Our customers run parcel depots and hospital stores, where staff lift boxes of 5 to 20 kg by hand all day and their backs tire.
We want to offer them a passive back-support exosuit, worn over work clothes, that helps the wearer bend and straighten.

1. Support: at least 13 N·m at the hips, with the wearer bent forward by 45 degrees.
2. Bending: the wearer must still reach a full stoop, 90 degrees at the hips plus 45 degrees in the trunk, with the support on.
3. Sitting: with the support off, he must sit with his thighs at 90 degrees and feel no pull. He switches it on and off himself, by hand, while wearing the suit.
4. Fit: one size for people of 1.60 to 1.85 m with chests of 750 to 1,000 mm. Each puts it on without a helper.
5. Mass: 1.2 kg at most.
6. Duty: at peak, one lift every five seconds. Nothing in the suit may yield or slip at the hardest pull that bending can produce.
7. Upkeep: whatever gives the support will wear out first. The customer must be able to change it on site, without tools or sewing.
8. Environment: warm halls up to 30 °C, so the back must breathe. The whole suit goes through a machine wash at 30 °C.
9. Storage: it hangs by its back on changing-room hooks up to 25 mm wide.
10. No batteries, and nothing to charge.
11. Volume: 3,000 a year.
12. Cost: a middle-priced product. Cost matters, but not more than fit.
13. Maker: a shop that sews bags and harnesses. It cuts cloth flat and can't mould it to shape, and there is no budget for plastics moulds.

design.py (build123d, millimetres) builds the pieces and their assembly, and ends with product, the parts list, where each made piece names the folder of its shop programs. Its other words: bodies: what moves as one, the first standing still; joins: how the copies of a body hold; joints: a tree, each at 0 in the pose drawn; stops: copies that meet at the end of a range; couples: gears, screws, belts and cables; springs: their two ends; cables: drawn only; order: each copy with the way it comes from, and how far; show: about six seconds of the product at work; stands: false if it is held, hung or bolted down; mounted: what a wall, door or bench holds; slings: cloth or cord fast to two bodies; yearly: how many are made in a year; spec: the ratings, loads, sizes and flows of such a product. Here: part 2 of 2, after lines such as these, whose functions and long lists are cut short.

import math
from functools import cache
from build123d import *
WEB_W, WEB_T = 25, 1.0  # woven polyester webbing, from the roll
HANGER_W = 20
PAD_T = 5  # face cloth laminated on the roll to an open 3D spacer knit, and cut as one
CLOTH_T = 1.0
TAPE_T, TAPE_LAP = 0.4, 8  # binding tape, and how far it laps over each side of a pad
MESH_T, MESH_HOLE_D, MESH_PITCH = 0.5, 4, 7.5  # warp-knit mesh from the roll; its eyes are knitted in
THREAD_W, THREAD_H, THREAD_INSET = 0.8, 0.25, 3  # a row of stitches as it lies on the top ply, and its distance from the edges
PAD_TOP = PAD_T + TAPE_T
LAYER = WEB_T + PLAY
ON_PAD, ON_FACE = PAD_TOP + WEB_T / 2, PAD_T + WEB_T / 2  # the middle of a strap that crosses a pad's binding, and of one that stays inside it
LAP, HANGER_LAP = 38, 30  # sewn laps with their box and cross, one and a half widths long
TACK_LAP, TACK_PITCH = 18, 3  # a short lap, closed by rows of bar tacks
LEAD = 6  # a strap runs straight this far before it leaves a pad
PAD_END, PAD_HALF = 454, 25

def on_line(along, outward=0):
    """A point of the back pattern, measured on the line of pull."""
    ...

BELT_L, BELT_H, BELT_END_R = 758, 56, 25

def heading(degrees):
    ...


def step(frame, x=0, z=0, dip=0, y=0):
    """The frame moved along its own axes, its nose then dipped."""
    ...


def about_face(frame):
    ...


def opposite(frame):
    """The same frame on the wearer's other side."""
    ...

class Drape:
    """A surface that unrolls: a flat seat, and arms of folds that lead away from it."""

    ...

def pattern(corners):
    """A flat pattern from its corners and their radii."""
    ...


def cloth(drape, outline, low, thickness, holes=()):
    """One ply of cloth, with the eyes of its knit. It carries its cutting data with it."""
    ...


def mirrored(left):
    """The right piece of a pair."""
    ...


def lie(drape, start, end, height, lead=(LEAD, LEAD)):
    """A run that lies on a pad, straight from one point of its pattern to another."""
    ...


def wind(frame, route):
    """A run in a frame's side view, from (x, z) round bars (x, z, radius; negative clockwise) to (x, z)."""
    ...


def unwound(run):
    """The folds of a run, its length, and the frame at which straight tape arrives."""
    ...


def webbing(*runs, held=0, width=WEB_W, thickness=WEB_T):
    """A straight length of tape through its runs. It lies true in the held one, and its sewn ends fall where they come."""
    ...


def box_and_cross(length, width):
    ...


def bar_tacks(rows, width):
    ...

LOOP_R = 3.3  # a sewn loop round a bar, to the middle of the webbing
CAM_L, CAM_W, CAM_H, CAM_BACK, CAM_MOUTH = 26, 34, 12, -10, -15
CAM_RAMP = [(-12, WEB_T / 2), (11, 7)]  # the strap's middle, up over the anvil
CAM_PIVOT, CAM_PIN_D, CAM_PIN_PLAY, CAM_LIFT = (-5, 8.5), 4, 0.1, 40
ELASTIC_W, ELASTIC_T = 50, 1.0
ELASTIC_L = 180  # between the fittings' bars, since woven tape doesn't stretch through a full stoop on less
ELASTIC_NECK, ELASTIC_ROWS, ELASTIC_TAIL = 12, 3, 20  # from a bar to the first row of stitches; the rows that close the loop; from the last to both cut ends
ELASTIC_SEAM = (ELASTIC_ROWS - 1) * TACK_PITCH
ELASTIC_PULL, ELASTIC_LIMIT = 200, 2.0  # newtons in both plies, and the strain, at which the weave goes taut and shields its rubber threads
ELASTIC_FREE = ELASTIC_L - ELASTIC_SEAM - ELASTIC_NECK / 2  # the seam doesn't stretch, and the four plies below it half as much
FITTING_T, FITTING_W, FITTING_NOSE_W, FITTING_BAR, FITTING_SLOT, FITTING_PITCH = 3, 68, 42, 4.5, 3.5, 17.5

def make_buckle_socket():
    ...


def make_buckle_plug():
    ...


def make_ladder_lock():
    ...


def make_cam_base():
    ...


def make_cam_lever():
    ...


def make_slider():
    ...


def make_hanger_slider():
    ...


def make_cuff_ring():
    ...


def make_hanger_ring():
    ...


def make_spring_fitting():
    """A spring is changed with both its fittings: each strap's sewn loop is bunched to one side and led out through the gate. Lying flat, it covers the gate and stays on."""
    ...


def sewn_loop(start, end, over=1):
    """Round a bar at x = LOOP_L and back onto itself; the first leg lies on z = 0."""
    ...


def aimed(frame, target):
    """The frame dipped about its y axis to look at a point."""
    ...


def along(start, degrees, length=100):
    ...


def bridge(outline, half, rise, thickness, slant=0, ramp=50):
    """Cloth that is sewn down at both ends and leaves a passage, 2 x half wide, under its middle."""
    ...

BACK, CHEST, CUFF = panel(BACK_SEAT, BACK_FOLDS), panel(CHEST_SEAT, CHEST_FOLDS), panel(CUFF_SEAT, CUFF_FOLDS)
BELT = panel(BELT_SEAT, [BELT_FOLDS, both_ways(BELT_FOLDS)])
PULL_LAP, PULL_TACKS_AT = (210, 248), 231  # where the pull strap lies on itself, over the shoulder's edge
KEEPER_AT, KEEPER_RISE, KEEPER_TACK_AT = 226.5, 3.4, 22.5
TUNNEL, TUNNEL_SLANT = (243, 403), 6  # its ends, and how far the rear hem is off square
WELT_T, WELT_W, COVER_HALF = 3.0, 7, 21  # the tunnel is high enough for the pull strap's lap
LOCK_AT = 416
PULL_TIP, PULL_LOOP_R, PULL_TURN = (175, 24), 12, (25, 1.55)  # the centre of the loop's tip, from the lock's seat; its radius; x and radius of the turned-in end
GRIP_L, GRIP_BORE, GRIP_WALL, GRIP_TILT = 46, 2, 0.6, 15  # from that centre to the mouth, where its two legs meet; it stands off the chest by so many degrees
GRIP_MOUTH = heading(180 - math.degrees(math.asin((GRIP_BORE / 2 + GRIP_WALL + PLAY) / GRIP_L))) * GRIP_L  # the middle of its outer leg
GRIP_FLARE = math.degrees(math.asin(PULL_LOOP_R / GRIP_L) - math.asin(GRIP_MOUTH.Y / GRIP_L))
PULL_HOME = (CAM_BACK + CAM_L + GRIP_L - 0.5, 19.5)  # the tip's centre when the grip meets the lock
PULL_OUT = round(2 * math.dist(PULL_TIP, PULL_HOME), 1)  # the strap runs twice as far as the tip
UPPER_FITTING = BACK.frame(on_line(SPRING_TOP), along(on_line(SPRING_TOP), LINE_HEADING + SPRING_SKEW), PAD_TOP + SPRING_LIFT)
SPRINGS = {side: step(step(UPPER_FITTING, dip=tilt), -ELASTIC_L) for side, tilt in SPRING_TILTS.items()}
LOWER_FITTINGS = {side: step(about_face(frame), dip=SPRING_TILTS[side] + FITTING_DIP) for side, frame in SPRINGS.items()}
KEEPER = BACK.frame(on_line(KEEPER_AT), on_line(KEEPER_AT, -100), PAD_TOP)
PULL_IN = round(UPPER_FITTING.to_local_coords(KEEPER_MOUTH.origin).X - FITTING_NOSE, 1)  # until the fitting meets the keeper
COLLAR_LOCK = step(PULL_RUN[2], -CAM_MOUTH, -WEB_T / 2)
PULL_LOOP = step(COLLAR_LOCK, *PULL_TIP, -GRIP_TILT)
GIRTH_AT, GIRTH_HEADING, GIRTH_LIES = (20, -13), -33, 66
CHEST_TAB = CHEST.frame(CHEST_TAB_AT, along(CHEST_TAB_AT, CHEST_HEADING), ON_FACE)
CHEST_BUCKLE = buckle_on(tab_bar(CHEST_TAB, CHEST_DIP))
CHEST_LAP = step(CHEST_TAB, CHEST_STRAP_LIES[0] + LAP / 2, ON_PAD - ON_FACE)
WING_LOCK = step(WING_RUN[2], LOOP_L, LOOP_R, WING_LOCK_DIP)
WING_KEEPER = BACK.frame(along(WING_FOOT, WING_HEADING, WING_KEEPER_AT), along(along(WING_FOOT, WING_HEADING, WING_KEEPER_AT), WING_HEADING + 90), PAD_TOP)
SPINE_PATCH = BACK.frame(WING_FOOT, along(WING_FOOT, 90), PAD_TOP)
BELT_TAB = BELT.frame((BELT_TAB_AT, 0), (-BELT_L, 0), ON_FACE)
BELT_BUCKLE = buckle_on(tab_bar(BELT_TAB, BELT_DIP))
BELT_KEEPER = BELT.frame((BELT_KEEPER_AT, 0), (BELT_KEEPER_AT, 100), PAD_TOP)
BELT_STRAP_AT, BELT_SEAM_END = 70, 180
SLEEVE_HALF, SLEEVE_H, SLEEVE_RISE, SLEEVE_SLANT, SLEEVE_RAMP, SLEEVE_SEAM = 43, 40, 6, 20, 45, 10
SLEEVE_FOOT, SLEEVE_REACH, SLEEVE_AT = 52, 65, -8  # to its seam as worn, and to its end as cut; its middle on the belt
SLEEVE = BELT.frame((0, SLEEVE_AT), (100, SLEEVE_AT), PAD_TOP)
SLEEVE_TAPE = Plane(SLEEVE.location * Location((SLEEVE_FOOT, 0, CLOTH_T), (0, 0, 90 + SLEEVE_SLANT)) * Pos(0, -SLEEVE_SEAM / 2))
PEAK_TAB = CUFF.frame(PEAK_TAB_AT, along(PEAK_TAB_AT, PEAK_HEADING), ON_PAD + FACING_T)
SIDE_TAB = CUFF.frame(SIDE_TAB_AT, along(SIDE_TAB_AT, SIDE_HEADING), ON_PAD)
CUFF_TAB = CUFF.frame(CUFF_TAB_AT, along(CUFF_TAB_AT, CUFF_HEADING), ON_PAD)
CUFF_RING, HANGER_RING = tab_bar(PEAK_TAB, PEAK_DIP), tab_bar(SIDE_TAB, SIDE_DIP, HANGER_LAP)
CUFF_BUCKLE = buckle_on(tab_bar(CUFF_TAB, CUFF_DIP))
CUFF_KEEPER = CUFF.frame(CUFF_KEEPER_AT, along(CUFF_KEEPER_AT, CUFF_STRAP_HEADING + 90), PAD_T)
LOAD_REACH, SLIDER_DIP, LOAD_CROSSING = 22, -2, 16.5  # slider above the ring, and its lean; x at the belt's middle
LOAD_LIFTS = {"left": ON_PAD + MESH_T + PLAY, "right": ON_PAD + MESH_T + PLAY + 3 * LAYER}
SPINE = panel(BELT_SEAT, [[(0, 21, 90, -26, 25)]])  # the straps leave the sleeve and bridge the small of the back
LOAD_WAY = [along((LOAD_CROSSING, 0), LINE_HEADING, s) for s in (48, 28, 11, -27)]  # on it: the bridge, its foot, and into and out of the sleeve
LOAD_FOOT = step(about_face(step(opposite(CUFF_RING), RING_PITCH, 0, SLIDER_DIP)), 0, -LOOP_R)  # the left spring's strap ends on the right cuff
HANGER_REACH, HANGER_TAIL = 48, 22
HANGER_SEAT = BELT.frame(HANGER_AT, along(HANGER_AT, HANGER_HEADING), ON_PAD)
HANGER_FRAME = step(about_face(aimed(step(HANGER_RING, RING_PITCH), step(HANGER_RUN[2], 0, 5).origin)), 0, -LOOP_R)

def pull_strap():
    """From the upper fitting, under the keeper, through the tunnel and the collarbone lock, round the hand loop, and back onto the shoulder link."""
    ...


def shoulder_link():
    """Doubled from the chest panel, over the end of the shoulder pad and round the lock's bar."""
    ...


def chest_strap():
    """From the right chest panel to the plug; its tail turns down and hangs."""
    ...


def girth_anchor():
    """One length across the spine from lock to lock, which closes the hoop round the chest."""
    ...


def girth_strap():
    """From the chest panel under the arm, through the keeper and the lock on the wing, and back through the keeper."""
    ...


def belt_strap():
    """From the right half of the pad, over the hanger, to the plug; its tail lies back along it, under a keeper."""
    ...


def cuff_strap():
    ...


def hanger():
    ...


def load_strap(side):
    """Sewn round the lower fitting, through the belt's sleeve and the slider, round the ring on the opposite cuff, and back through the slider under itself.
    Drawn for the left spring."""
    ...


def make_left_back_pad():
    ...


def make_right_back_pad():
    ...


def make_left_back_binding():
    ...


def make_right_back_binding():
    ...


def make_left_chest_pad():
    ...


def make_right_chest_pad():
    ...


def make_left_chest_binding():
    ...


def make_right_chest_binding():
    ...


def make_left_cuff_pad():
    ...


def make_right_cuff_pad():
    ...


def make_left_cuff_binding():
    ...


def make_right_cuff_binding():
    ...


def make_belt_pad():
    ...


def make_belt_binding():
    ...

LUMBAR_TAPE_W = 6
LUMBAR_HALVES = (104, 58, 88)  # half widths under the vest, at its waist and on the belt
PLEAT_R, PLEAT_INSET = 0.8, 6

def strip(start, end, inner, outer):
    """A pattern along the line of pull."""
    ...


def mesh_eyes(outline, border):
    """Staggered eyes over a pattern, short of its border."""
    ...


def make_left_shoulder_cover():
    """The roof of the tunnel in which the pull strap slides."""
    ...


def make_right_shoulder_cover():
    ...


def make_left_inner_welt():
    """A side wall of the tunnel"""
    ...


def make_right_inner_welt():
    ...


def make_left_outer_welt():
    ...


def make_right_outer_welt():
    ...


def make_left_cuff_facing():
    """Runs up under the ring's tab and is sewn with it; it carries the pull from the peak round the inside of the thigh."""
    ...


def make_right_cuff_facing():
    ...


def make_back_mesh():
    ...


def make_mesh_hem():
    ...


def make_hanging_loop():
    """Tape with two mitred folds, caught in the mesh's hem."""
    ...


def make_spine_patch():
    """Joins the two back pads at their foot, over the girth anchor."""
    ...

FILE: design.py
def lumbar():
    """The drape and the pattern of the mesh between vest and belt, and where its four folds lie."""
    above = lie(BACK, (0, -29), (0, -51), -2 * TAPE_T - MESH_T / 2)
    below = lie(BELT, (0, BELT_H / 2 + 3), (0, BELT_H / 2 - 8), PAD_TOP + MESH_T / 2, (2, 2))
    side_view, gap = aimed(above[2], below[0].origin), (below[0].origin - above[2].origin).length
    start, upper, lower, end = (tuple(side_view.to_local_coords(frame.origin))[::2] for frame in (above[0], step(above[2], 0, 10), step(below[0], 0, 5), below[2]))
    run = wind(side_view, [start, (*upper, 10), (gap - PLEAT_INSET, -3 * PLEAT_R, PLEAT_R), (PLEAT_INSET, 3 * PLEAT_R, -PLEAT_R), (*lower, 5), end])
    folds, length, _ = unwound(run)
    vest, _, _, belt = creases = [fold.start.X + fold.width / 2 for fold in folds]
    top, waist, foot = LUMBAR_HALVES
    half = [(0, top, 2), (vest - 4, top, 2), (vest + 22, waist, 36), (belt - 12, waist, 24), (belt + 4, foot, 2), (length, foot, 2)]
    return Drape(run[0], [folds]), pattern([(x, -y, r) for x, y, r in half] + half[::-1]), creases


def make_lumbar_mesh():
    """Joins the vest to the belt. Its pleat opens as the back bends."""
    drape, outline, (vest, bottom, back, _) = lumbar()
    first = [(x, y) for x, y in mesh_eyes(outline, TAPE_LAP) if vest + PLEAT_INSET + 4 < x < bottom - 4.5]
    eyes = [(x, y) for u, y in first for x in (u, 2 * bottom - u, u + 2 * (back - bottom)) if x == u or abs(y) < LUMBAR_HALVES[1] - TAPE_LAP]  # in line through the pleat
    return cloth(drape, outline, -MESH_T / 2, MESH_T, eyes)


@cache
def make_left_lumbar_binding():
    """Tape folded over the mesh's free edge, and caught with it in the vest's seam."""
    drape, outline, (*_, belt) = lumbar()
    free = pattern([(LUMBAR_TAPE_W + 1, -BELT_L), (belt - 2, -BELT_L), (belt - 2, 0), (LUMBAR_TAPE_W + 1, 0)])
    edge = ((offset(outline, TAPE_T) - offset(outline, -LUMBAR_TAPE_W)) & free).face()
    folded, room = drape.ply(edge, -MESH_T / 2 - TAPE_T, MESH_T / 2 + TAPE_T), drape.ply(outline, -MESH_T / 2, MESH_T / 2)
    with BuildPart() as tape:
        add(folded)
        add(room, mode=Mode.SUBTRACT)
    return tape.part


def make_right_lumbar_binding():
    return mirrored(make_left_lumbar_binding())


def make_keeper():
    half = WEB_W / 2 + 1.5
    return bridge([(x * (half + 14), y * WEB_W / 2) for x, y in ((-1, -1), (1, -1), (1, 1), (-1, 1))], half, KEEPER_RISE, WEB_T)


def make_belt_sleeve():
    lean, reach = SLEEVE_H / 2 * math.tan(math.radians(SLEEVE_SLANT)), SLEEVE_REACH
    corners = [(-reach - lean, -SLEEVE_H / 2), (reach + lean, -SLEEVE_H / 2), (reach - lean, SLEEVE_H / 2), (lean - reach, SLEEVE_H / 2)]
    return bridge(corners, SLEEVE_HALF, SLEEVE_RISE, CLOTH_T, SLEEVE_SLANT, SLEEVE_RAMP)


def make_sleeve_tape():
    """Covers a slanting seam of the sleeve."""
    half = round(SLEEVE_H / 2 / math.cos(math.radians(SLEEVE_SLANT)))
    return webbing(wind(Plane.XY, [(-half, MESH_T / 2), (half, MESH_T / 2)]), width=SLEEVE_SEAM, thickness=MESH_T)


# ---------------------------------------------------------------- straps and springs
def make_left_shoulder_link():
    return webbing(*shoulder_link(), held=1)


def make_right_shoulder_link():
    return mirrored(make_left_shoulder_link())


def make_left_pull_strap():
    return webbing(*pull_strap(), held=3)


def make_right_pull_strap():
    return mirrored(make_left_pull_strap())


def make_girth_anchor():
    return webbing(*girth_anchor(), held=1)


def make_left_girth_strap():
    return webbing(*girth_strap(), held=2)


def make_right_girth_strap():
    return mirrored(make_left_girth_strap())


def make_left_cuff_strap():
    return webbing(*cuff_strap(), held=1)


def make_right_cuff_strap():
    return mirrored(make_left_cuff_strap())


def make_left_hanger():
    return webbing(*hanger(), held=1, width=HANGER_W)


def make_right_hanger():
    return mirrored(make_left_hanger())


def make_left_load_strap():
    return webbing(*load_strap("left"), held=2)


def make_right_load_strap():
    return mirrored(webbing(*load_strap("right"), held=2))


def make_chest_strap():
    return webbing(*chest_strap(), held=1)


def make_belt_strap():
    return webbing(*belt_strap())


def make_pull_loop():
    """The hand loop: tubular webbing in which the strap runs, so that it doesn't drag over the fingers. It can't enter the lock, and stays open"""
    with BuildPart() as grip:
        with BuildSketch(Plane.YZ.rotated((0, -GRIP_FLARE, 0))):
            with Locations((0, PULL_LOOP_R)):
                SlotOverall(WEB_W + GRIP_BORE + 2 * GRIP_WALL, GRIP_BORE + 2 * GRIP_WALL)
                SlotOverall(WEB_W + GRIP_BORE, GRIP_BORE, mode=Mode.SUBTRACT)
        revolve(axis=Axis.Y, revolution_arc=180 + 2 * GRIP_FLARE)
        for end in grip.faces().filter_by(lambda face: face.inner_wires()):
            extrude(end, amount=math.sqrt(GRIP_L ** 2 - PULL_LOOP_R ** 2))
    return grip.part


def make_tab():
    return webbing(wind(step(Plane.XY, LAP / 2), sewn_loop(-LAP, -LAP)))


def make_hanger_tab():
    return webbing(wind(step(Plane.XY, HANGER_LAP / 2), sewn_loop(-HANGER_LAP, -HANGER_LAP)), width=HANGER_W)


def make_spring():
    """Doubled through both fittings. Both ends go round the lower bar, one inside the other, in a lap 86 long. Three rows close it through all four plies,
    so that each end is caught twice, and both run on unloaded for 20 mm past the last row. These rows are drawn with it"""
    ply, bend, low, high = LAYER / 2, 6, ELASTIC_NECK - 2, ELASTIC_L - ELASTIC_NECK + 2
    end, neck = ELASTIC_NECK + ELASTIC_SEAM + ELASTIC_TAIL, ply + bend
    route = [(end, ply), (low, neck, -bend), (0, 0, LOOP_R), (low, -neck, -bend),  # the inner end
             (high, -neck, -bend), (ELASTIC_L, 0, LOOP_R), (high, neck, -bend), (end + bend, neck, -bend), (end, 3 * ply - bend, bend),
             (low, neck, LAYER - bend), (0, 0, LOOP_R + LAYER), (low, -neck, LAYER - bend), (end, -3 * ply)]  # the outer end
    band, rows = webbing(wind(Plane.XY, route), width=ELASTIC_W, thickness=ELASTIC_T), bar_tacks(ELASTIC_ROWS, ELASTIC_W)
    with BuildPart() as spring:
        add(band)
        with Locations((ELASTIC_NECK + ELASTIC_SEAM / 2, 0, 3 * ply + ELASTIC_T / 2)):
            add(rows)
    return spring.part


def make_spring_seam():
    """Keeps the two unbroken plies together at the upper fitting. It carries no load."""
    return bar_tacks(1, ELASTIC_W)


def make_left_cover_seam():
    """Down both welts, and across the cover's two hems."""
    def inside(inset):
        return strip(TUNNEL[0] + inset, TUNNEL[1] - inset, inset - COVER_HALF, COVER_HALF - inset)
    return cloth(BACK, (inside(THREAD_INSET - THREAD_W) - inside(THREAD_INSET)).face(), PAD_TOP + WELT_T + CLOTH_T, THREAD_H)


def make_right_cover_seam():
    return mirrored(make_left_cover_seam())


def make_belt_seam():
    """Along both edges of the belt's webbing, from the sleeve toward the hip."""
    def rows(inset):
        return pattern([(x, y * (WEB_W / 2 - inset)) for x, y in ((BELT_STRAP_AT, -1), (BELT_SEAM_END - inset, -1), (BELT_SEAM_END - inset, 1), (BELT_STRAP_AT, 1))])
    return cloth(BELT, (rows(THREAD_INSET - THREAD_W) - rows(THREAD_INSET)).face(), ON_PAD + WEB_T / 2, THREAD_H)


def make_left_girth_seam():
    """The box and cross at the girth strap's root, where the chest panel curves round the ribs."""
    end, rows = along(GIRTH_AT, GIRTH_HEADING, GIRTH_LIES), make_box_stitch().faces().sort_by(Axis.Z)[0]
    skin = webbing(lie(CHEST, GIRTH_AT, end, ON_PAD + (WEB_T + THREAD_H) / 2), thickness=THREAD_H)
    with BuildPart() as thread:
        add(skin)
        with BuildSketch(CHEST.frame(along(GIRTH_AT, GIRTH_HEADING, LAP / 2), end)):
            add(rows)
        extrude(amount=2 * PAD_T, both=True, mode=Mode.INTERSECT)
    return thread.part


def make_right_girth_seam():
    return mirrored(make_left_girth_seam())


def make_keeper_tack():
    return bar_tacks(2, WEB_W)


def make_bar_tacks():
    return bar_tacks(TACK_LAP // TACK_PITCH - 1, WEB_W)


def make_box_stitch():
    return box_and_cross(LAP - 2, WEB_W)


def make_hanger_stitch():
    return box_and_cross(HANGER_LAP - 2, HANGER_W)


# ---------------------------------------------------------------- the wearer: a display torso, jointed like a body
HIP_HEIGHT = 240  # above the cut thighs; every worn piece has its origin between the hip joints
HIP_AXIS = (10, 0)  # y, z
WAIST_AXIS = (-8, 178)
HIP_BALL = [(0, 135), (110, 124), (200, 48)]  # x and radius of the parting round each axis
WAIST_BALL = [(0, 117), (100, 110), (200, 58)]
PARTING = 1.0
HIP_RANGE, TRUNK_RANGE = [-10, 90], [0, 45]
HIP_X, HIP_ARM_LEAN = 45, 46  # each joint turns on a cross pin at the end of an arm
ARM_T, ARM_W, PIVOT_D, PIVOT_L, PIVOT_PLAY = 12, 16, 14, 50, 0.15
# Sections: z, right x, left x, front y, back y, y of the widest line, fullness in front and behind
TRUNK_ROWS = [
    (160, -152, 152, -102, 109, 5, 2.4, 2.9), (215, -151, 151, -100, 103, 5, 2.4, 3.0), (305, -162, 162, -102, 121, 12, 2.5, 3.4),
    (390, -174, 174, -110, 138, 16, 2.6, 3.5), (430, -178, 178, -113, 139, 18, 2.6, 3.5), (465, -184, 184, -108, 135, 19, 2.5, 3.4),
    (495, -216, 216, -99, 130, 20, 2.0, 3.0), (522, -248, 248, -88, 126, 20, 1.7, 2.8), (560, -241, 241, -70, 119, 20, 1.8, 3.1),
    (598, -208, 208, -54, 108, 20, 1.8, 3.1), (620, -156, 156, -48, 90, 21, 1.8, 3.2), (638, -110, 110, -50, 77, 20, 1.8, 2.5),
    (656, -74, 74, -54, 69, 14, 2.0, 2.0), (680, -58, 58, -62, 62, 0, 2.0, 2.0), (740, -56, 56, -82, 30, -26, 2.0, 2.0)]
PELVIS_ROWS = [
    (30, -178, 178, -92, 130, 10, 2.5, 2.8), (85, -165, 165, -91, 116, 8, 2.4, 2.8), (160, -152, 152, -102, 109, 5, 2.4, 2.9),
    (215, -151, 151, -100, 103, 5, 2.4, 3.0), (305, -162, 162, -102, 121, 12, 2.5, 3.4)]
THIGH_ROWS = [
    (-240, 20, 166, -66, 84, 8, 2.0, 2.0), (-170, 17, 173, -78, 94, 8, 2.0, 2.0), (-105, 14, 179, -86, 104, 10, 2.1, 2.4),
    (-62, 5, 182, -89, 116, 10, 2.2, 2.5), (-25, -60, 183, -91, 126, 10, 2.4, 2.5), (30, -140, 178, -92, 130, 10, 2.5, 2.8),
    (85, -165, 165, -91, 116, 8, 2.4, 2.8), (160, -152, 152, -102, 109, 5, 2.4, 2.9)]
NECK_TOP = Plane((0, -14, 703), x_dir=(1, 0, 0), z_dir=Rot(22, 0, 0).z_axis.direction)
NECK_CAP_D, NECK_CAP_H = 118, 14


def girth(z, x0, x1, front, back, mid, full_front, full_back):
    """One level section of the body."""
    points = []
    for k in range(24):
        c, s = math.cos(k * math.pi / 12), math.sin(k * math.pi / 12)
        reach, full = (back - mid, full_back) if s > 0 else (front - mid, full_front)
        scale = (abs(c) ** full + abs(s) ** full) ** (-1 / full)
        points.append(((x0 + x1) / 2 + (x1 - x0) / 2 * c * scale, mid + reach * abs(s) * scale, z))
    return Wire([Edge.make_spline(points, periodic=True, parameters=list(range(25)))])


def flesh(rows):
    """A loft through the rows, with sections between them at even steps so that it doesn't bulge."""
    steps = [math.hypot(b[0] - a[0], b[2] - a[2]) for a, b in zip(rows, rows[1:])]
    rates = [[(v - u) / h for u, v in zip(a, b)] for a, b, h in zip(rows, rows[1:], steps)]
    slopes = [rates[0], *([2 * p * q / (p + q) if p * q > 0 else 0 for p, q in zip(a, b)] for a, b in zip(rates, rates[1:])), rates[-1]]
    count, sections = round(sum(steps) / 24), []
    for i in range(count + 1):
        s, k = i * sum(steps) / count, 0
        while k < len(steps) - 1 and s > steps[k]:
            s, k = s - steps[k], k + 1
        t, h = s / steps[k], steps[k]
        sections.append(girth(*((1 + 2 * t) * (1 - t) ** 2 * a + t * (1 - t) ** 2 * h * p + t * t * (3 - 2 * t) * b + t * t * (t - 1) * h * q
                                for a, b, p, q in zip(rows[k], rows[k + 1], slopes[k], slopes[k + 1]))))
    return Solid.make_loft(sections)


def socket(axis, ball, play=0):
    """What lies under a joint's parting: its ball, and everything below its axis."""
    rim = [(x, r + play) for x, r in ball]
    with BuildPart() as below:
        with BuildSketch(Plane((0, *axis))):
            with BuildLine():
                Spline(*[(-x, r) for x, r in rim[:0:-1]], *rim)
                Polyline(rim[-1], (rim[-1][0], 0), (-rim[-1][0], 0), (-rim[-1][0], rim[-1][1]))
            make_face()
        revolve(axis=Axis((0, *axis), (1, 0, 0)), revolution_arc=180)
        with Locations((0, *axis)):
            Box(500, 500, 300, align=(Align.CENTER, Align.CENTER, Align.MAX))
    return below.part


def pivot(centre, length, leans, play=0):
    """An arm that leans back from a joint's centre, with its pin; given two leans and play, the slot and bore that it swings in."""
    with BuildPart() as arm:
        with BuildSketch(Plane(centre, (0, 1, 0), (1, 0, 0))):
            for lean in leans:
                SlotCenterPoint(heading(90 - lean) * length / 2, heading(90 - lean) * length, ARM_W + 2 * play)
            if len(leans) > 1:
                Polygon((0, 0), *(heading(90 - lean) * length for lean in (leans[0], sum(leans) / 2, leans[1])), align=None)
        extrude(amount=ARM_T / 2 + play, both=True)
        with Locations(centre):
            Cylinder(PIVOT_D / 2 + play, PIVOT_L + 2 * play, rotation=(0, 90, 0))
    return arm.part


def make_dummy_trunk():
    room, arm = socket(WAIST_AXIS, WAIST_BALL, PARTING), pivot((0, *WAIST_AXIS), WAIST_BALL[0][1], [0])
    with BuildPart() as trunk:
        add(flesh(TRUNK_ROWS))
        add(room, mode=Mode.SUBTRACT)
        add(arm)
        split(bisect_by=NECK_TOP, keep=Keep.BOTTOM)
    return trunk.part


def make_dummy_pelvis():
    dome, room = socket(WAIST_AXIS, WAIST_BALL), socket(HIP_AXIS, HIP_BALL, PARTING)
    slot = pivot((0, *WAIST_AXIS), 160, [-angle for angle in TRUNK_RANGE], PIVOT_PLAY)
    arms = [pivot((x, *HIP_AXIS), 132, [HIP_ARM_LEAN]) for x in (-HIP_X, HIP_X)]
    with BuildPart() as pelvis:
        add(flesh(PELVIS_ROWS))
        add(dome, mode=Mode.INTERSECT)
        add([room, slot], mode=Mode.SUBTRACT)
        add(arms)
    return pelvis.part


@cache
def make_dummy_left_thigh():
    ball, slot = socket(HIP_AXIS, HIP_BALL), pivot((HIP_X, *HIP_AXIS), 160, [HIP_ARM_LEAN - angle for angle in HIP_RANGE], PIVOT_PLAY)
    with BuildPart() as thigh:
        add(flesh(THIGH_ROWS))
        add(ball, mode=Mode.INTERSECT)
        add(slot, mode=Mode.SUBTRACT)
        split(bisect_by=Plane.YZ.offset(PARTING / 2))
    return thigh.part


def make_dummy_right_thigh():
    return mirrored(make_dummy_left_thigh())


def make_dummy_neck_cap():
    with BuildPart() as cap:
        with BuildSketch():
            Circle(NECK_CAP_D / 2)
        extrude(amount=NECK_CAP_H)
        fillet(cap.edges().sort_by(Axis.Z)[-1], 2)
    return cap.part


WORN = Pos(0, 0, HIP_HEIGHT)


def both(frame):
    """The places of a piece on the wearer's left and on his right."""
    return [WORN * frame.location, WORN * opposite(frame).location]


def pair(frames):
    """The same for pieces that don't lie alike on both sides."""
    return [both(frame)[k] for k, frame in enumerate(frames.values())]


def seam_on(frame, x, z, dip=0):
    """Where stitches lie on a ply whose middle is at x and z of a frame; a dip of 180 puts them on its underside."""
    return step(step(frame, x, z, dip), 0, WEB_T / 2)


SPRING_SEAMS = {side: seam_on(frame, ELASTIC_L - ELASTIC_NECK, LAYER / 2) for side, frame in SPRINGS.items()}
PULL_TACKS = seam_on(BACK.frame(on_line(PULL_TACKS_AT), on_line(PAD_END), ON_PAD), 0, LAYER)

if __name__ == "__main__":
    socket_half, plug_half, lock, fitting, tab = make_buckle_socket(), make_buckle_plug(), make_ladder_lock(), make_spring_fitting(), make_tab()
    box_stitch, hanger_stitch = make_box_stitch(), make_hanger_stitch()
    buckles = [both(CHEST_BUCKLE)[0], both(BELT_BUCKLE)[0], *both(CUFF_BUCKLE)]
    tabs = [both(CHEST_TAB)[0], both(BELT_TAB)[0], *both(CUFF_TAB), *both(PEAK_TAB)]
    box_stitches = [place * seam_on(Plane.XY, -1, LAYER).location for place in tabs] + [both(seam_on(CHEST_LAP, 0, 0))[1]]
    keepers = [*both(KEEPER), *both(WING_KEEPER), both(BELT_KEEPER)[0], *both(CUFF_KEEPER)]
    assembly = Compound(children=[
        WORN * make_left_back_pad(),  # Left back pad-1
        WORN * make_right_back_pad(),  # Right back pad-1
        WORN * make_left_back_binding(),  # Left back binding-1
        WORN * make_right_back_binding(),  # Right back binding-1
        WORN * make_left_chest_pad(),  # Left chest pad-1
        WORN * make_right_chest_pad(),  # Right chest pad-1
        WORN * make_left_chest_binding(),  # Left chest binding-1
        WORN * make_right_chest_binding(),  # Right chest binding-1
        WORN * make_left_cuff_pad(),  # Left cuff pad-1
        WORN * make_right_cuff_pad(),  # Right cuff pad-1
        WORN * make_left_cuff_binding(),  # Left cuff binding-1
        WORN * make_right_cuff_binding(),  # Right cuff binding-1
        WORN * make_belt_pad(),  # Belt pad-1
        WORN * make_belt_binding(),  # Belt binding-1
        WORN * make_left_shoulder_cover(),  # Left shoulder cover-1
        WORN * make_right_shoulder_cover(),  # Right shoulder cover-1
        WORN * make_left_cover_seam(),  # Left cover seam-1
        WORN * make_right_cover_seam(),  # Right cover seam-1
        WORN * make_left_inner_welt(),  # Left inner welt-1
        WORN * make_right_inner_welt(),  # Right inner welt-1
        WORN * make_left_outer_welt(),  # Left outer welt-1
        WORN * make_right_outer_welt(),  # Right outer welt-1
        WORN * make_left_cuff_facing(),  # Left cuff facing-1
        WORN * make_right_cuff_facing(),  # Right cuff facing-1
        WORN * make_back_mesh(),  # Back mesh-1
        WORN * make_mesh_hem(),  # Mesh hem-1
        WORN * make_hanging_loop(),  # Hanging loop-1
        WORN * make_lumbar_mesh(),  # Lumbar mesh-1
        WORN * make_left_lumbar_binding(),  # Left lumbar binding-1
        WORN * make_right_lumbar_binding(),  # Right lumbar binding-1
        WORN * make_left_shoulder_link(),  # Left shoulder link-1
        WORN * make_right_shoulder_link(),  # Right shoulder link-1
        WORN * make_left_pull_strap(),  # Left pull strap-1
        WORN * make_right_pull_strap(),  # Right pull strap-1
        WORN * make_left_girth_strap(),  # Left girth strap-1
        WORN * make_right_girth_strap(),  # Right girth strap-1
        WORN * make_left_girth_seam(),  # Left girth seam-1
        WORN * make_right_girth_seam(),  # Right girth seam-1
        WORN * make_left_cuff_strap(),  # Left cuff strap-1
        WORN * make_right_cuff_strap(),  # Right cuff strap-1
        WORN * make_left_hanger(),  # Left hanger-1
        WORN * make_right_hanger(),  # Right hanger-1
        WORN * make_left_load_strap(),  # Left load strap-1
        WORN * make_right_load_strap(),  # Right load strap-1
        WORN * make_girth_anchor(),  # Girth anchor-1
        WORN * make_chest_strap(),  # Chest strap-1
        WORN * make_belt_strap(),  # Belt strap-1
        WORN * make_belt_seam(),  # Belt seam-1
        WORN * make_dummy_trunk(),  # Dummy trunk-1
        WORN * make_dummy_pelvis(),  # Dummy pelvis-1
        WORN * make_dummy_left_thigh(),  # Dummy left thigh-1
        WORN * make_dummy_right_thigh(),  # Dummy right thigh-1
        *[place * tab for place in tabs],  # Tab
        *[place * make_hanger_tab() for place in both(SIDE_TAB)],  # Hanger tab
        *[place * make_keeper() for place in keepers],  # Keeper
        *[place * Pos(side * KEEPER_TACK_AT, 0, WEB_T) * make_keeper_tack() for place in keepers for side in (-1, 1)],  # Keeper tack
        WORN * SPINE_PATCH.location * make_spine_patch(),  # Spine patch-1
        WORN * SLEEVE.location * make_belt_sleeve(),  # Belt sleeve-1
        *[place * make_sleeve_tape() for place in both(SLEEVE_TAPE)],  # Sleeve tape
        *[place * make_spring() for place in pair(SPRINGS)],  # Spring
        *[place * fitting for place in both(UPPER_FITTING) + pair(LOWER_FITTINGS)],  # Spring fitting
        *[place * make_spring_seam() for place in pair(SPRING_SEAMS)],  # Spring seam
        *[place * make_bar_tacks() for place in both(PULL_TACKS)],  # Bar tacks
        *[place * box_stitch for place in box_stitches],  # Box stitch
        *[place * hanger_stitch for place in both(seam_on(SIDE_TAB, -1, LAYER)) + both(seam_on(HANGER_SEAT, 0, 0))],  # Hanger stitch
        *[place * socket_half for place in buckles],  # Buckle socket
        *[place * plug_half for place in buckles],  # Buckle plug
        *[place * lock for place in both(WING_LOCK)],  # Ladder lock
        *[place * make_cam_base() for place in both(COLLAR_LOCK)],  # Cam base
        *[place * make_cam_lever() for place in both(COLLAR_LOCK)],  # Cam lever
        *[place * make_pull_loop() for place in both(PULL_LOOP)],  # Pull loop
        *[place * make_slider() for place in both(opposite(step(LOAD_FOOT, -LOAD_REACH)))],  # Slider
        *[place * make_hanger_slider() for place in both(step(HANGER_FRAME, -HANGER_REACH))],  # Hanger slider
        *[place * make_cuff_ring() for place in both(CUFF_RING)],  # Cuff ring
        *[place * make_hanger_ring() for place in both(HANGER_RING)],  # Hanger ring
        WORN * NECK_TOP.location * make_dummy_neck_cap(),  # Dummy neck cap-1
    ])

SIDES = ("Left", "Right")
PADS = [f"{side} {pad}" for side in SIDES for pad in ("back", "chest", "cuff")] + ["Belt"]
STRAP_ARM = 130  # the load path runs this far behind the hips' and the waist's axes
WEARER_GIVE = 80  # in series with the spring, at its full pull: the cuffs ride up 40 mm, and shoulders, seat and pads give as much again
FOOT_LIFTS = {"left": -2, "right": 8}  # each lower fitting's way aims so high over the sleeve's floor; the right one lies on the left one and its loops, 10 thick
HEAD_TILT = 6  # each head's way dips so many degrees toward its keeper; downward it leads over the load straps
BLACK, NAVY = "#141518 fabric", "#162143 fabric"


def made(name, material="fabric", finish=BLACK):
    return {name: {"folder": name.lower().replace(" ", "_"), "material": material, "finish": finish}}


def hardware(name, sold_as, grams):
    return {name: {"bought": sold_as, "material": "pom", "finish": "black plastic", "grams": grams}}


def notion(name, sold_as, finish=BLACK):
    return {name: {"bought": sold_as, "material": "fabric", "finish": finish}}


def copies(*names):
    return [name if name[-1].isdigit() else f"{name}-1" for name in names]


def bound(pad):
    return copies(f"{pad} pad", f"{pad} binding")


def seam(a, b):
    return [*copies(a, b), "sew"]


def place(frame, side):
    """Origin and axes of a frame in the product, on the wearer's left (0) or right (1)."""
    there = Plane(both(frame)[side])
    return [[round(c, 3) for c in v] for v in (there.origin, there.x_dir, there.y_dir, there.z_dir)]


def toward(frame, target):
    return Plane(frame.origin, target.origin - frame.origin, (target.origin - frame.origin).cross(frame.y_dir))


def middle_line(side, *stations):
    """A strap's middle line through frames on the bodies that it passes."""
    return {"d": WEB_T / 2, "finish": BLACK, "through": [[body, *place(frame, side)[:2]] for body, frame in stations]}


def buckle(number):
    return [f"Buckle socket-{number}", f"Buckle plug-{number}"]


def keeper(number):
    return [f"Keeper-{number}", f"Keeper tack-{2 * number - 1}", f"Keeper tack-{2 * number}"]


def soft(how, *names):
    return [{"put": [name], "in_place": how} for name in copies(*names)]


def laid(frame, side, *names):
    return {"put": copies(*names), "from": place(frame, side)[3], "travel": 60}


def stroke(lean):
    """How much longer the way from shoulder to thigh grows by bending so many degrees."""
    return STRAP_ARM * math.radians(lean)


def spring_force(drawn):
    """Newtons a side on a wearer, with so much drawn out of the load path."""
    return ELASTIC_PULL * drawn / (ELASTIC_LIMIT * ELASTIC_FREE + WEARER_GIVE)


def each_side(values):
    return {f"{side.lower()} {joint}": value for side in SIDES for joint, value in values.items()}


# The elastic alone takes the full stoop, of hips and trunk together with the loops drawn right in, before its weave goes taut
FULL_STOOP = stroke(HIP_RANGE[1] + TRUNK_RANGE[1]) + PULL_IN
RATED_PULL = round(max(spring_force(FULL_STOOP), ELASTIC_PULL))

pieces = {}
for pad in PADS:
    pieces |= made(f"{pad} pad", finish="#0f162e fabric" if "chest" in pad else "#1c1d21 fabric") | notion(f"{pad} binding", "polyester binding tape 25 mm")
for side in SIDES:
    for name in ("inner welt", "outer welt", "shoulder link", "pull strap", "girth strap", "cuff strap", "hanger", "load strap"):
        pieces |= made(f"{side} {name}")
    pieces |= made(f"{side} shoulder cover", finish=NAVY) | made(f"{side} cuff facing", finish=NAVY) | notion(f"{side} lumbar binding", "polyester binding tape 15 mm")
    pieces |= notion(f"{side} cover seam", "bonded polyamide sewing thread No. 40, navy", NAVY)
for name in ("Mesh hem", "Hanging loop", "Spine patch", "Girth anchor", "Chest strap", "Belt strap", "Tab", "Hanger tab", "Keeper", "Sleeve tape"):
    pieces |= made(name)
for name in ("Back mesh", "Lumbar mesh"):  # only the outline is cut; every cut edge lies in a seam, hem or binding
    pieces |= notion(name, "warp-knit polyester mesh 0.5 mm, heat-set, from the roll, hot-cut to outline")
for name in ("Box stitch", "Hanger stitch", "Bar tacks", "Keeper tack", "Belt seam", "Left girth seam", "Right girth seam"):
    pieces |= notion(name, "bonded polyamide sewing thread No. 40, black", "#26272b fabric")
pieces |= notion("Spring seam", "bonded polyamide sewing thread No. 40, grey", "#7d887b fabric") | notion("Pull loop", "tubular polyester webbing 28 mm")
pieces |= made("Belt sleeve", finish=NAVY) | made("Spring fitting", "aluminium 5052-H32", "#1f5fd6 anodised aluminium")
pieces["Spring"] = {"bought": "woven elastic tape 50 mm, polyester over elastodiene, 200% stretch", "material": "rubber NR", "finish": "#7d887b fabric", "grams": 20.5}
pieces |= hardware("Buckle socket", "side-release buckle 25 mm, acetal, black", 3.2) | hardware("Buckle plug", "side-release buckle 25 mm, acetal, black", 2.8)
pieces |= hardware("Cam base", "toothed cam buckle 25 mm, acetal, black", 4.9) | hardware("Cam lever", "toothed cam buckle 25 mm, acetal, black", 3.6)  # to hold 300 N
pieces |= hardware("Ladder lock", "ladder lock 25 mm, acetal, black", 4.5) | hardware("Slider", "heavy three-bar slider 25 mm, acetal, black", 4.8)
pieces |= hardware("Hanger slider", "three-bar slider 20 mm, acetal, black", 1.3) | {"Cuff ring": {"bought": "heavy welded rectangular ring 25 mm, stainless steel", "material": "stainless steel 304", "finish": "stainless steel", "grams": 13.7}}
pieces |= hardware("Hanger ring", "rectangular ring 20 mm, acetal, black", 1.2)
for name, grams in (("trunk", 1900), ("pelvis", 700), ("left thigh", 900), ("right thigh", 900), ("neck cap", 100)):
    pieces[f"Dummy {name}"] = {"bought": "jointed display torso, male", "material": "PP", "grams": grams, "prop": True,
                               "finish": "stainless steel" if name == "neck cap" else "white plastic"}

bodies = {"left thigh": [],
          "pelvis": copies("Dummy pelvis", *bound("Belt"), "Belt strap", "Belt seam", "Belt sleeve", "Lumbar mesh", "Tab-2", "Box stitch-2", *keeper(5), *buckle(2)),
          "trunk": copies("Dummy trunk", "Dummy neck cap", "Back mesh", "Mesh hem", "Hanging loop", "Spine patch", "Girth anchor", "Chest strap", "Box stitch-7",
                          "Tab-1", "Box stitch-1", *buckle(1))}
joins = [seam("Back mesh", "Mesh hem"), seam("Lumbar mesh", "Belt binding"), seam("Belt sleeve", "Belt pad"), seam("Belt sleeve", "Belt binding"),
         seam("Belt strap", "Belt pad"), seam("Belt strap", "Right hanger"), seam("Keeper-5", "Belt binding"), seam("Tab-1", "Left chest pad"), seam("Tab-2", "Belt pad"),
         seam("Chest strap", "Right chest pad"), *(seam(*bound(pad)) for pad in PADS), *(seam(f"Tab-{n}", f"Box stitch-{n}") for n in range(1, 7)),
         seam("Chest strap", "Box stitch-7"), *(seam(f"{side} girth strap", f"{side} girth seam") for side in SIDES),
         seam("Hanging loop", "Mesh hem"), seam("Belt strap", "Belt seam"), *(seam(f"Keeper-{n}", tack) for n in range(1, 8) for tack in keeper(n)[1:])]

joints = [
    {"name": "left hip", "type": "hinge", "on": "left thigh", "moves": "pelvis", "at": [HIP_X, HIP_AXIS[0], HIP_HEIGHT], "axis": [1, 0, 0], "range": HIP_RANGE, "holds_by": "hand"},
    {"name": "right hip", "type": "hinge", "on": "pelvis", "moves": "right thigh", "at": [-HIP_X, HIP_AXIS[0], HIP_HEIGHT], "axis": [-1, 0, 0], "range": HIP_RANGE,
     "holds_by": "hand", "lifted": True},
    {"name": "trunk", "type": "hinge", "on": "pelvis", "moves": "trunk", "at": [0, WAIST_AXIS[0], HIP_HEIGHT + WAIST_AXIS[1]], "axis": [1, 0, 0], "range": TRUNK_RANGE, "holds_by": "hand"}]
KNEE_LIFT = 80  # raising a knee so far draws the strap back through the open lock
slings, springs, stops, loads, couples, cables = [["Lumbar mesh-1", "pelvis", "trunk"]], [], [], [], [], []
for k, side in enumerate(SIDES):
    s, other, n = side.lower(), SIDES[1 - k].lower(), k + 1
    head, foot, loop = f"{s} spring head", f"{s} spring foot", f"{s} loop"
    bodies[f"{s} thigh"] = copies(f"Dummy {s} thigh", *bound(f"{side} cuff"), f"{side} cuff facing", f"{side} cuff strap", f"Tab-{n + 2}", f"Tab-{n + 4}", f"Hanger tab-{n}",
                                  f"Box stitch-{n + 2}", f"Box stitch-{n + 4}", f"Hanger stitch-{n}", f"Cuff ring-{n}", f"Slider-{n}", f"Hanger ring-{n}", *buckle(n + 2), *keeper(n + 5))
    bodies["pelvis"] += copies(f"{side} hanger", f"Hanger slider-{n}", f"Hanger stitch-{n + 2}", f"Sleeve tape-{n}", f"{side} lumbar binding", f"{side} load strap")
    bodies["trunk"] += copies(*bound(f"{side} back"), *bound(f"{side} chest"), *keeper(n), *keeper(n + 2), f"Ladder lock-{n}", f"Cam base-{n}", f"Bar tacks-{n}",
                              *(f"{side} {name}" for name in ("shoulder cover", "cover seam", "inner welt", "outer welt", "shoulder link", "pull strap", "girth strap", "girth seam")))
    bodies[f"{s} lock"], bodies[loop] = [f"Cam lever-{n}"], [f"Pull loop-{n}"]
    bodies[head], bodies[foot] = copies(f"Spring fitting-{n}", f"Spring-{n}", f"Spring seam-{n}"), [f"Spring fitting-{n + 2}"]
    joins += [seam(f"{side} back binding", name) for name in (f"{side} inner welt", f"{side} outer welt", f"Keeper-{n}", f"Keeper-{n + 2}", "Girth anchor",
                                                              f"{side} shoulder link", "Back mesh", "Lumbar mesh", f"{side} lumbar binding", "Spine patch")]
    joins += [seam(f"{side} shoulder cover", f"{side} {name}") for name in ("inner welt", "outer welt", "cover seam")]
    joins += [seam(f"{side} chest pad", f"{side} {name}") for name in ("shoulder link", "girth strap")]
    joins += [seam(f"{side} cuff pad", name) for name in (f"{side} cuff facing", f"{side} cuff strap", f"Tab-{n + 2}", f"Hanger tab-{n}", f"Keeper-{n + 5}")]
    joins += [seam(f"{side} cuff binding", name) for name in (f"{side} cuff facing", f"Tab-{n + 2}", f"Hanger tab-{n}")]
    joins += [seam(f"{side} hanger", name) for name in ("Belt pad", "Belt binding", f"Hanger stitch-{n + 2}")]
    joins += [seam(f"{side} pull strap", name) for name in (f"Bar tacks-{n}", f"{side} shoulder link")]
    joins += [seam(f"{side} cuff facing", f"Tab-{n + 4}"), seam(f"{side} back pad", "Girth anchor"), seam(f"Spring-{n}", f"Spring seam-{n}"),
              seam(f"Hanger tab-{n}", f"Hanger stitch-{n}"), seam("Belt sleeve", f"Sleeve tape-{n}"), seam("Lumbar mesh", f"{side} lumbar binding")]
    top, up, *_ = place(step(UPPER_FITTING, dip=HEAD_TILT), k)
    (bottom, *_), (grip, backwards, *_) = place(LOWER_FITTINGS[s], k), place(toward(PULL_LOOP, step(COLLAR_LOCK, *PULL_HOME)), k)
    pin, _, across, _ = place(step(COLLAR_LOCK, *CAM_PIVOT), k)
    tip = step(PULL_LOOP, GRIP_MOUTH.X, GRIP_MOUTH.Y - WEB_T / 2)
    outer_leg = toward(step(COLLAR_LOCK, *CAM_RAMP[1]), tip)
    (*_, lap_end), (*_, way_out), (ring_end, *_) = load_strap(s)
    _, (eye, *_), *_ = pull_strap()
    down = place(toward(step(LOWER_FITTINGS[s], FITTING_PITCH), step(way_out, -SLEEVE_H, FOOT_LIFTS[s] - LOAD_LIFTS[s] + PAD_TOP)), k)[1]
    # The loop draws the spring's head up the trunk; the opposite thigh draws its foot down toward the belt; the trunk bends away between them.
    joints += [
        {"name": f"{s} lock", "type": "hinge", "on": "trunk", "moves": f"{s} lock", "at": pin, "axis": [-c for c in across], "range": [0, CAM_LIFT], "holds_by": "hand"},
        {"name": loop, "type": "slide", "on": "trunk", "moves": loop, "at": grip, "axis": [-c for c in backwards], "range": [-PULL_OUT / 2, PULL_IN / 2],
         "after": {f"{s} lock": CAM_LIFT, f"{other} hip": KNEE_LIFT}, "holds_by": [f"Cam base-{n}", f"Cam lever-{n}"], "slack": True},  # the grip hangs loose on its strap
        {"name": f"{s} pull", "type": "slide", "on": "trunk", "moves": head, "at": top, "axis": up, "range": [-PULL_OUT, PULL_IN], "holds_by": [f"Cam base-{n}", f"Cam lever-{n}"]},
        {"name": f"{s} spring", "type": "slide", "on": "pelvis", "moves": foot, "at": bottom, "axis": down, "range": [stroke(angle) for angle in HIP_RANGE], "holds_by": "load"}]
    couples += [{"follows": f"{s} pull", "drive": loop, "ratio": 2, "cable": True}, {"follows": f"{s} spring", "drive": f"{other} hip", "ratio": stroke(1), "cable": True}]
    cables += [middle_line(k, (head, about_face(eye)),
                           *(("trunk", BACK.frame(on_line(at), on_line(PAD_END), ON_PAD)) for at in range(PULL_LAP[0] + 2 * LEAD, LOCK_AT + CAM_MOUTH, 15)),
                           ("trunk", outer_leg), (loop, step(outer_leg, (tip.origin - outer_leg.origin).length))),
               middle_line(k, (foot, step(lap_end, -LAP)), *(("pelvis", SPINE.frame(spot, LOAD_WAY[-1], LOAD_LIFTS[s])) for spot in LOAD_WAY[1:-1]),
                           ("pelvis", way_out), (f"{other} thigh", ring_end))]
    springs.append({"copy": f"Spring-{n}", "from": [head, top], "to": [foot, bottom]})
    slings += [[f"{side} hanger-1", "pelvis", f"{s} thigh"], [f"{side} load strap-1", foot, f"{other} thigh"], [f"{side} pull strap-1", head, loop],
               [f"{side} lumbar binding-1", "pelvis", "trunk"]]
    stops += [{"joint": f"{s} pull", "at": PULL_IN, "between": [f"Spring fitting-{n}", f"Keeper-{n}"]},
              {"joint": loop, "at": -PULL_OUT / 2, "between": [f"Pull loop-{n}", f"Cam base-{n}"]}]
    loads += [{"on": copy, "newtons": RATED_PULL, "way": way} for copy, way in ((f"Spring fitting-{n + 2}", down), (f"Cuff ring-{n}", place(CUFF_RING, k)[1]))]

order = [{"group": "Belt", "steps": [{"put": ["Belt pad-1"]}, *soft("wound", "Belt binding"), laid(SLEEVE, 0, "Belt sleeve"), laid(SLEEVE, 0, "Sleeve tape-1", "Sleeve tape-2")]}]
for k, side in enumerate(SIDES):
    back, chest, cuff = (bound(f"{side} {pad}") for pad in ("back", "chest", "cuff"))
    shoulder = BACK.frame(on_line(300), on_line(PAD_END))
    order += [{"group": f"{side} back", "steps": [{"put": back[:1]}, *soft("wound", back[1]), laid(shoulder, k, f"{side} inner welt", f"{side} outer welt"),
                                                  laid(shoulder, k, f"{side} shoulder cover"), *soft("threaded", f"{side} cover seam")]},
              {"group": f"{side} chest", "steps": [{"put": chest[:1]}, *soft("wound", chest[1])]},
              {"group": f"{side} cuff", "steps": [{"put": cuff[:1]}, *soft("wound", cuff[1], f"{side} cuff facing")]}]
order += [{"put": copies(*(name for name in pieces if name.startswith("Dummy")))}, {"put": ["@Belt"], "in_place": "wound"}]
order += [*soft("threaded", "Lumbar mesh"), *soft("wound", "Left lumbar binding", "Right lumbar binding"), laid(BACK.seat, 0, "Back mesh"), laid(BACK.seat, 0, "Mesh hem"),
          laid(BACK.seat, 0, "Hanging loop")]
for k, side in enumerate(SIDES):
    order += [{"put": [f"@{side} {pad}"], "in_place": "wound"} for pad in ("back", "cuff")] + [{**laid(CHEST.seat, k), "put": [f"@{side} chest"]}]
order += [laid(WING_LOCK, k, f"Ladder lock-{k + 1}") for k in (0, 1)] + soft("threaded", "Girth anchor") + [laid(SPINE_PATCH, 0, "Spine patch")]
for k, side in enumerate(SIDES):
    n = k + 1
    order += [laid(KEEPER, k, f"Keeper-{n}"), laid(WING_KEEPER, k, f"Keeper-{n + 2}"), *soft("threaded", f"{side} girth strap", f"{side} girth seam"),
              laid(CUFF_BUCKLE, k, *buckle(n + 2)), *soft("threaded", f"Tab-{n + 2}", f"Box stitch-{n + 2}", f"{side} cuff strap"), laid(CUFF_KEEPER, k, f"Keeper-{n + 5}"),
              laid(CUFF_RING, k, f"Cuff ring-{n}"), *soft("threaded", f"Tab-{n + 4}", f"Box stitch-{n + 4}"),
              laid(HANGER_RING, k, f"Hanger ring-{n}"), laid(HANGER_RING, k, f"Hanger slider-{n}"),
              *soft("threaded", f"Hanger tab-{n}", f"Hanger stitch-{n}", f"{side} hanger", f"Hanger stitch-{n + 2}"),
              laid(UPPER_FITTING, k, f"Spring fitting-{n}", f"Spring fitting-{n + 2}"), *soft("threaded", f"Spring-{n}", f"Spring seam-{n}"),
              laid(COLLAR_LOCK, k, f"Cam base-{n}", f"Cam lever-{n}"), *soft("threaded", f"{side} shoulder link", f"{side} pull strap", f"Pull loop-{n}", f"Bar tacks-{n}")]
order += [laid(CHEST_BUCKLE, 0, *buckle(1)), *soft("threaded", "Tab-1", "Box stitch-1", "Chest strap", "Box stitch-7"),
          laid(BELT_BUCKLE, 0, *buckle(2)), laid(BELT_KEEPER, 0, "Keeper-5"), *soft("threaded", "Tab-2", "Box stitch-2", "Belt strap", "Belt seam")]
order += soft("threaded", *(tack for n in range(1, 8) for tack in keeper(n)[1:]))
order += [laid(CUFF_RING, k, f"Slider-{k + 1}") for k in (0, 1)] + soft("threaded", "Left load strap", "Right load strap")

PRELOAD, HIP_LEAN, TRUNK_LEAN = 20, 30, 15
show = [{"move": each_side({"loop": PRELOAD / 2}), "seconds": 0.6},
        {"move": {"trunk": TRUNK_LEAN, **each_side({"hip": HIP_LEAN})}, "seconds": 1.4},
        {"move": {"trunk": 0, **each_side({"hip": 0})}, "seconds": 1.2},
        {"move": each_side({"lock": CAM_LIFT}), "seconds": 0.3},
        {"move": each_side({"loop": 0}), "seconds": 0.2},
        {"move": {"right hip": KNEE_LIFT, "left loop": -stroke(KNEE_LIFT) / 2}, "seconds": 1.2},
        {"move": {"right hip": 0, "left loop": 0}, "seconds": 1},
        {"move": each_side({"lock": 0}), "seconds": 0.3}]

product = {
    "name": "Passive back-support exosuit", "yearly": 3000, "pieces": pieces, "bodies": bodies, "joins": joins, "joints": joints, "couples": couples, "cables": cables,
    "slings": slings, "springs": springs, "stops": stops, "order": order, "show": show, "stands": False, "mounted": ["Dummy left thigh-1"],
    "spec": {"grams": 970, "loads": loads}}
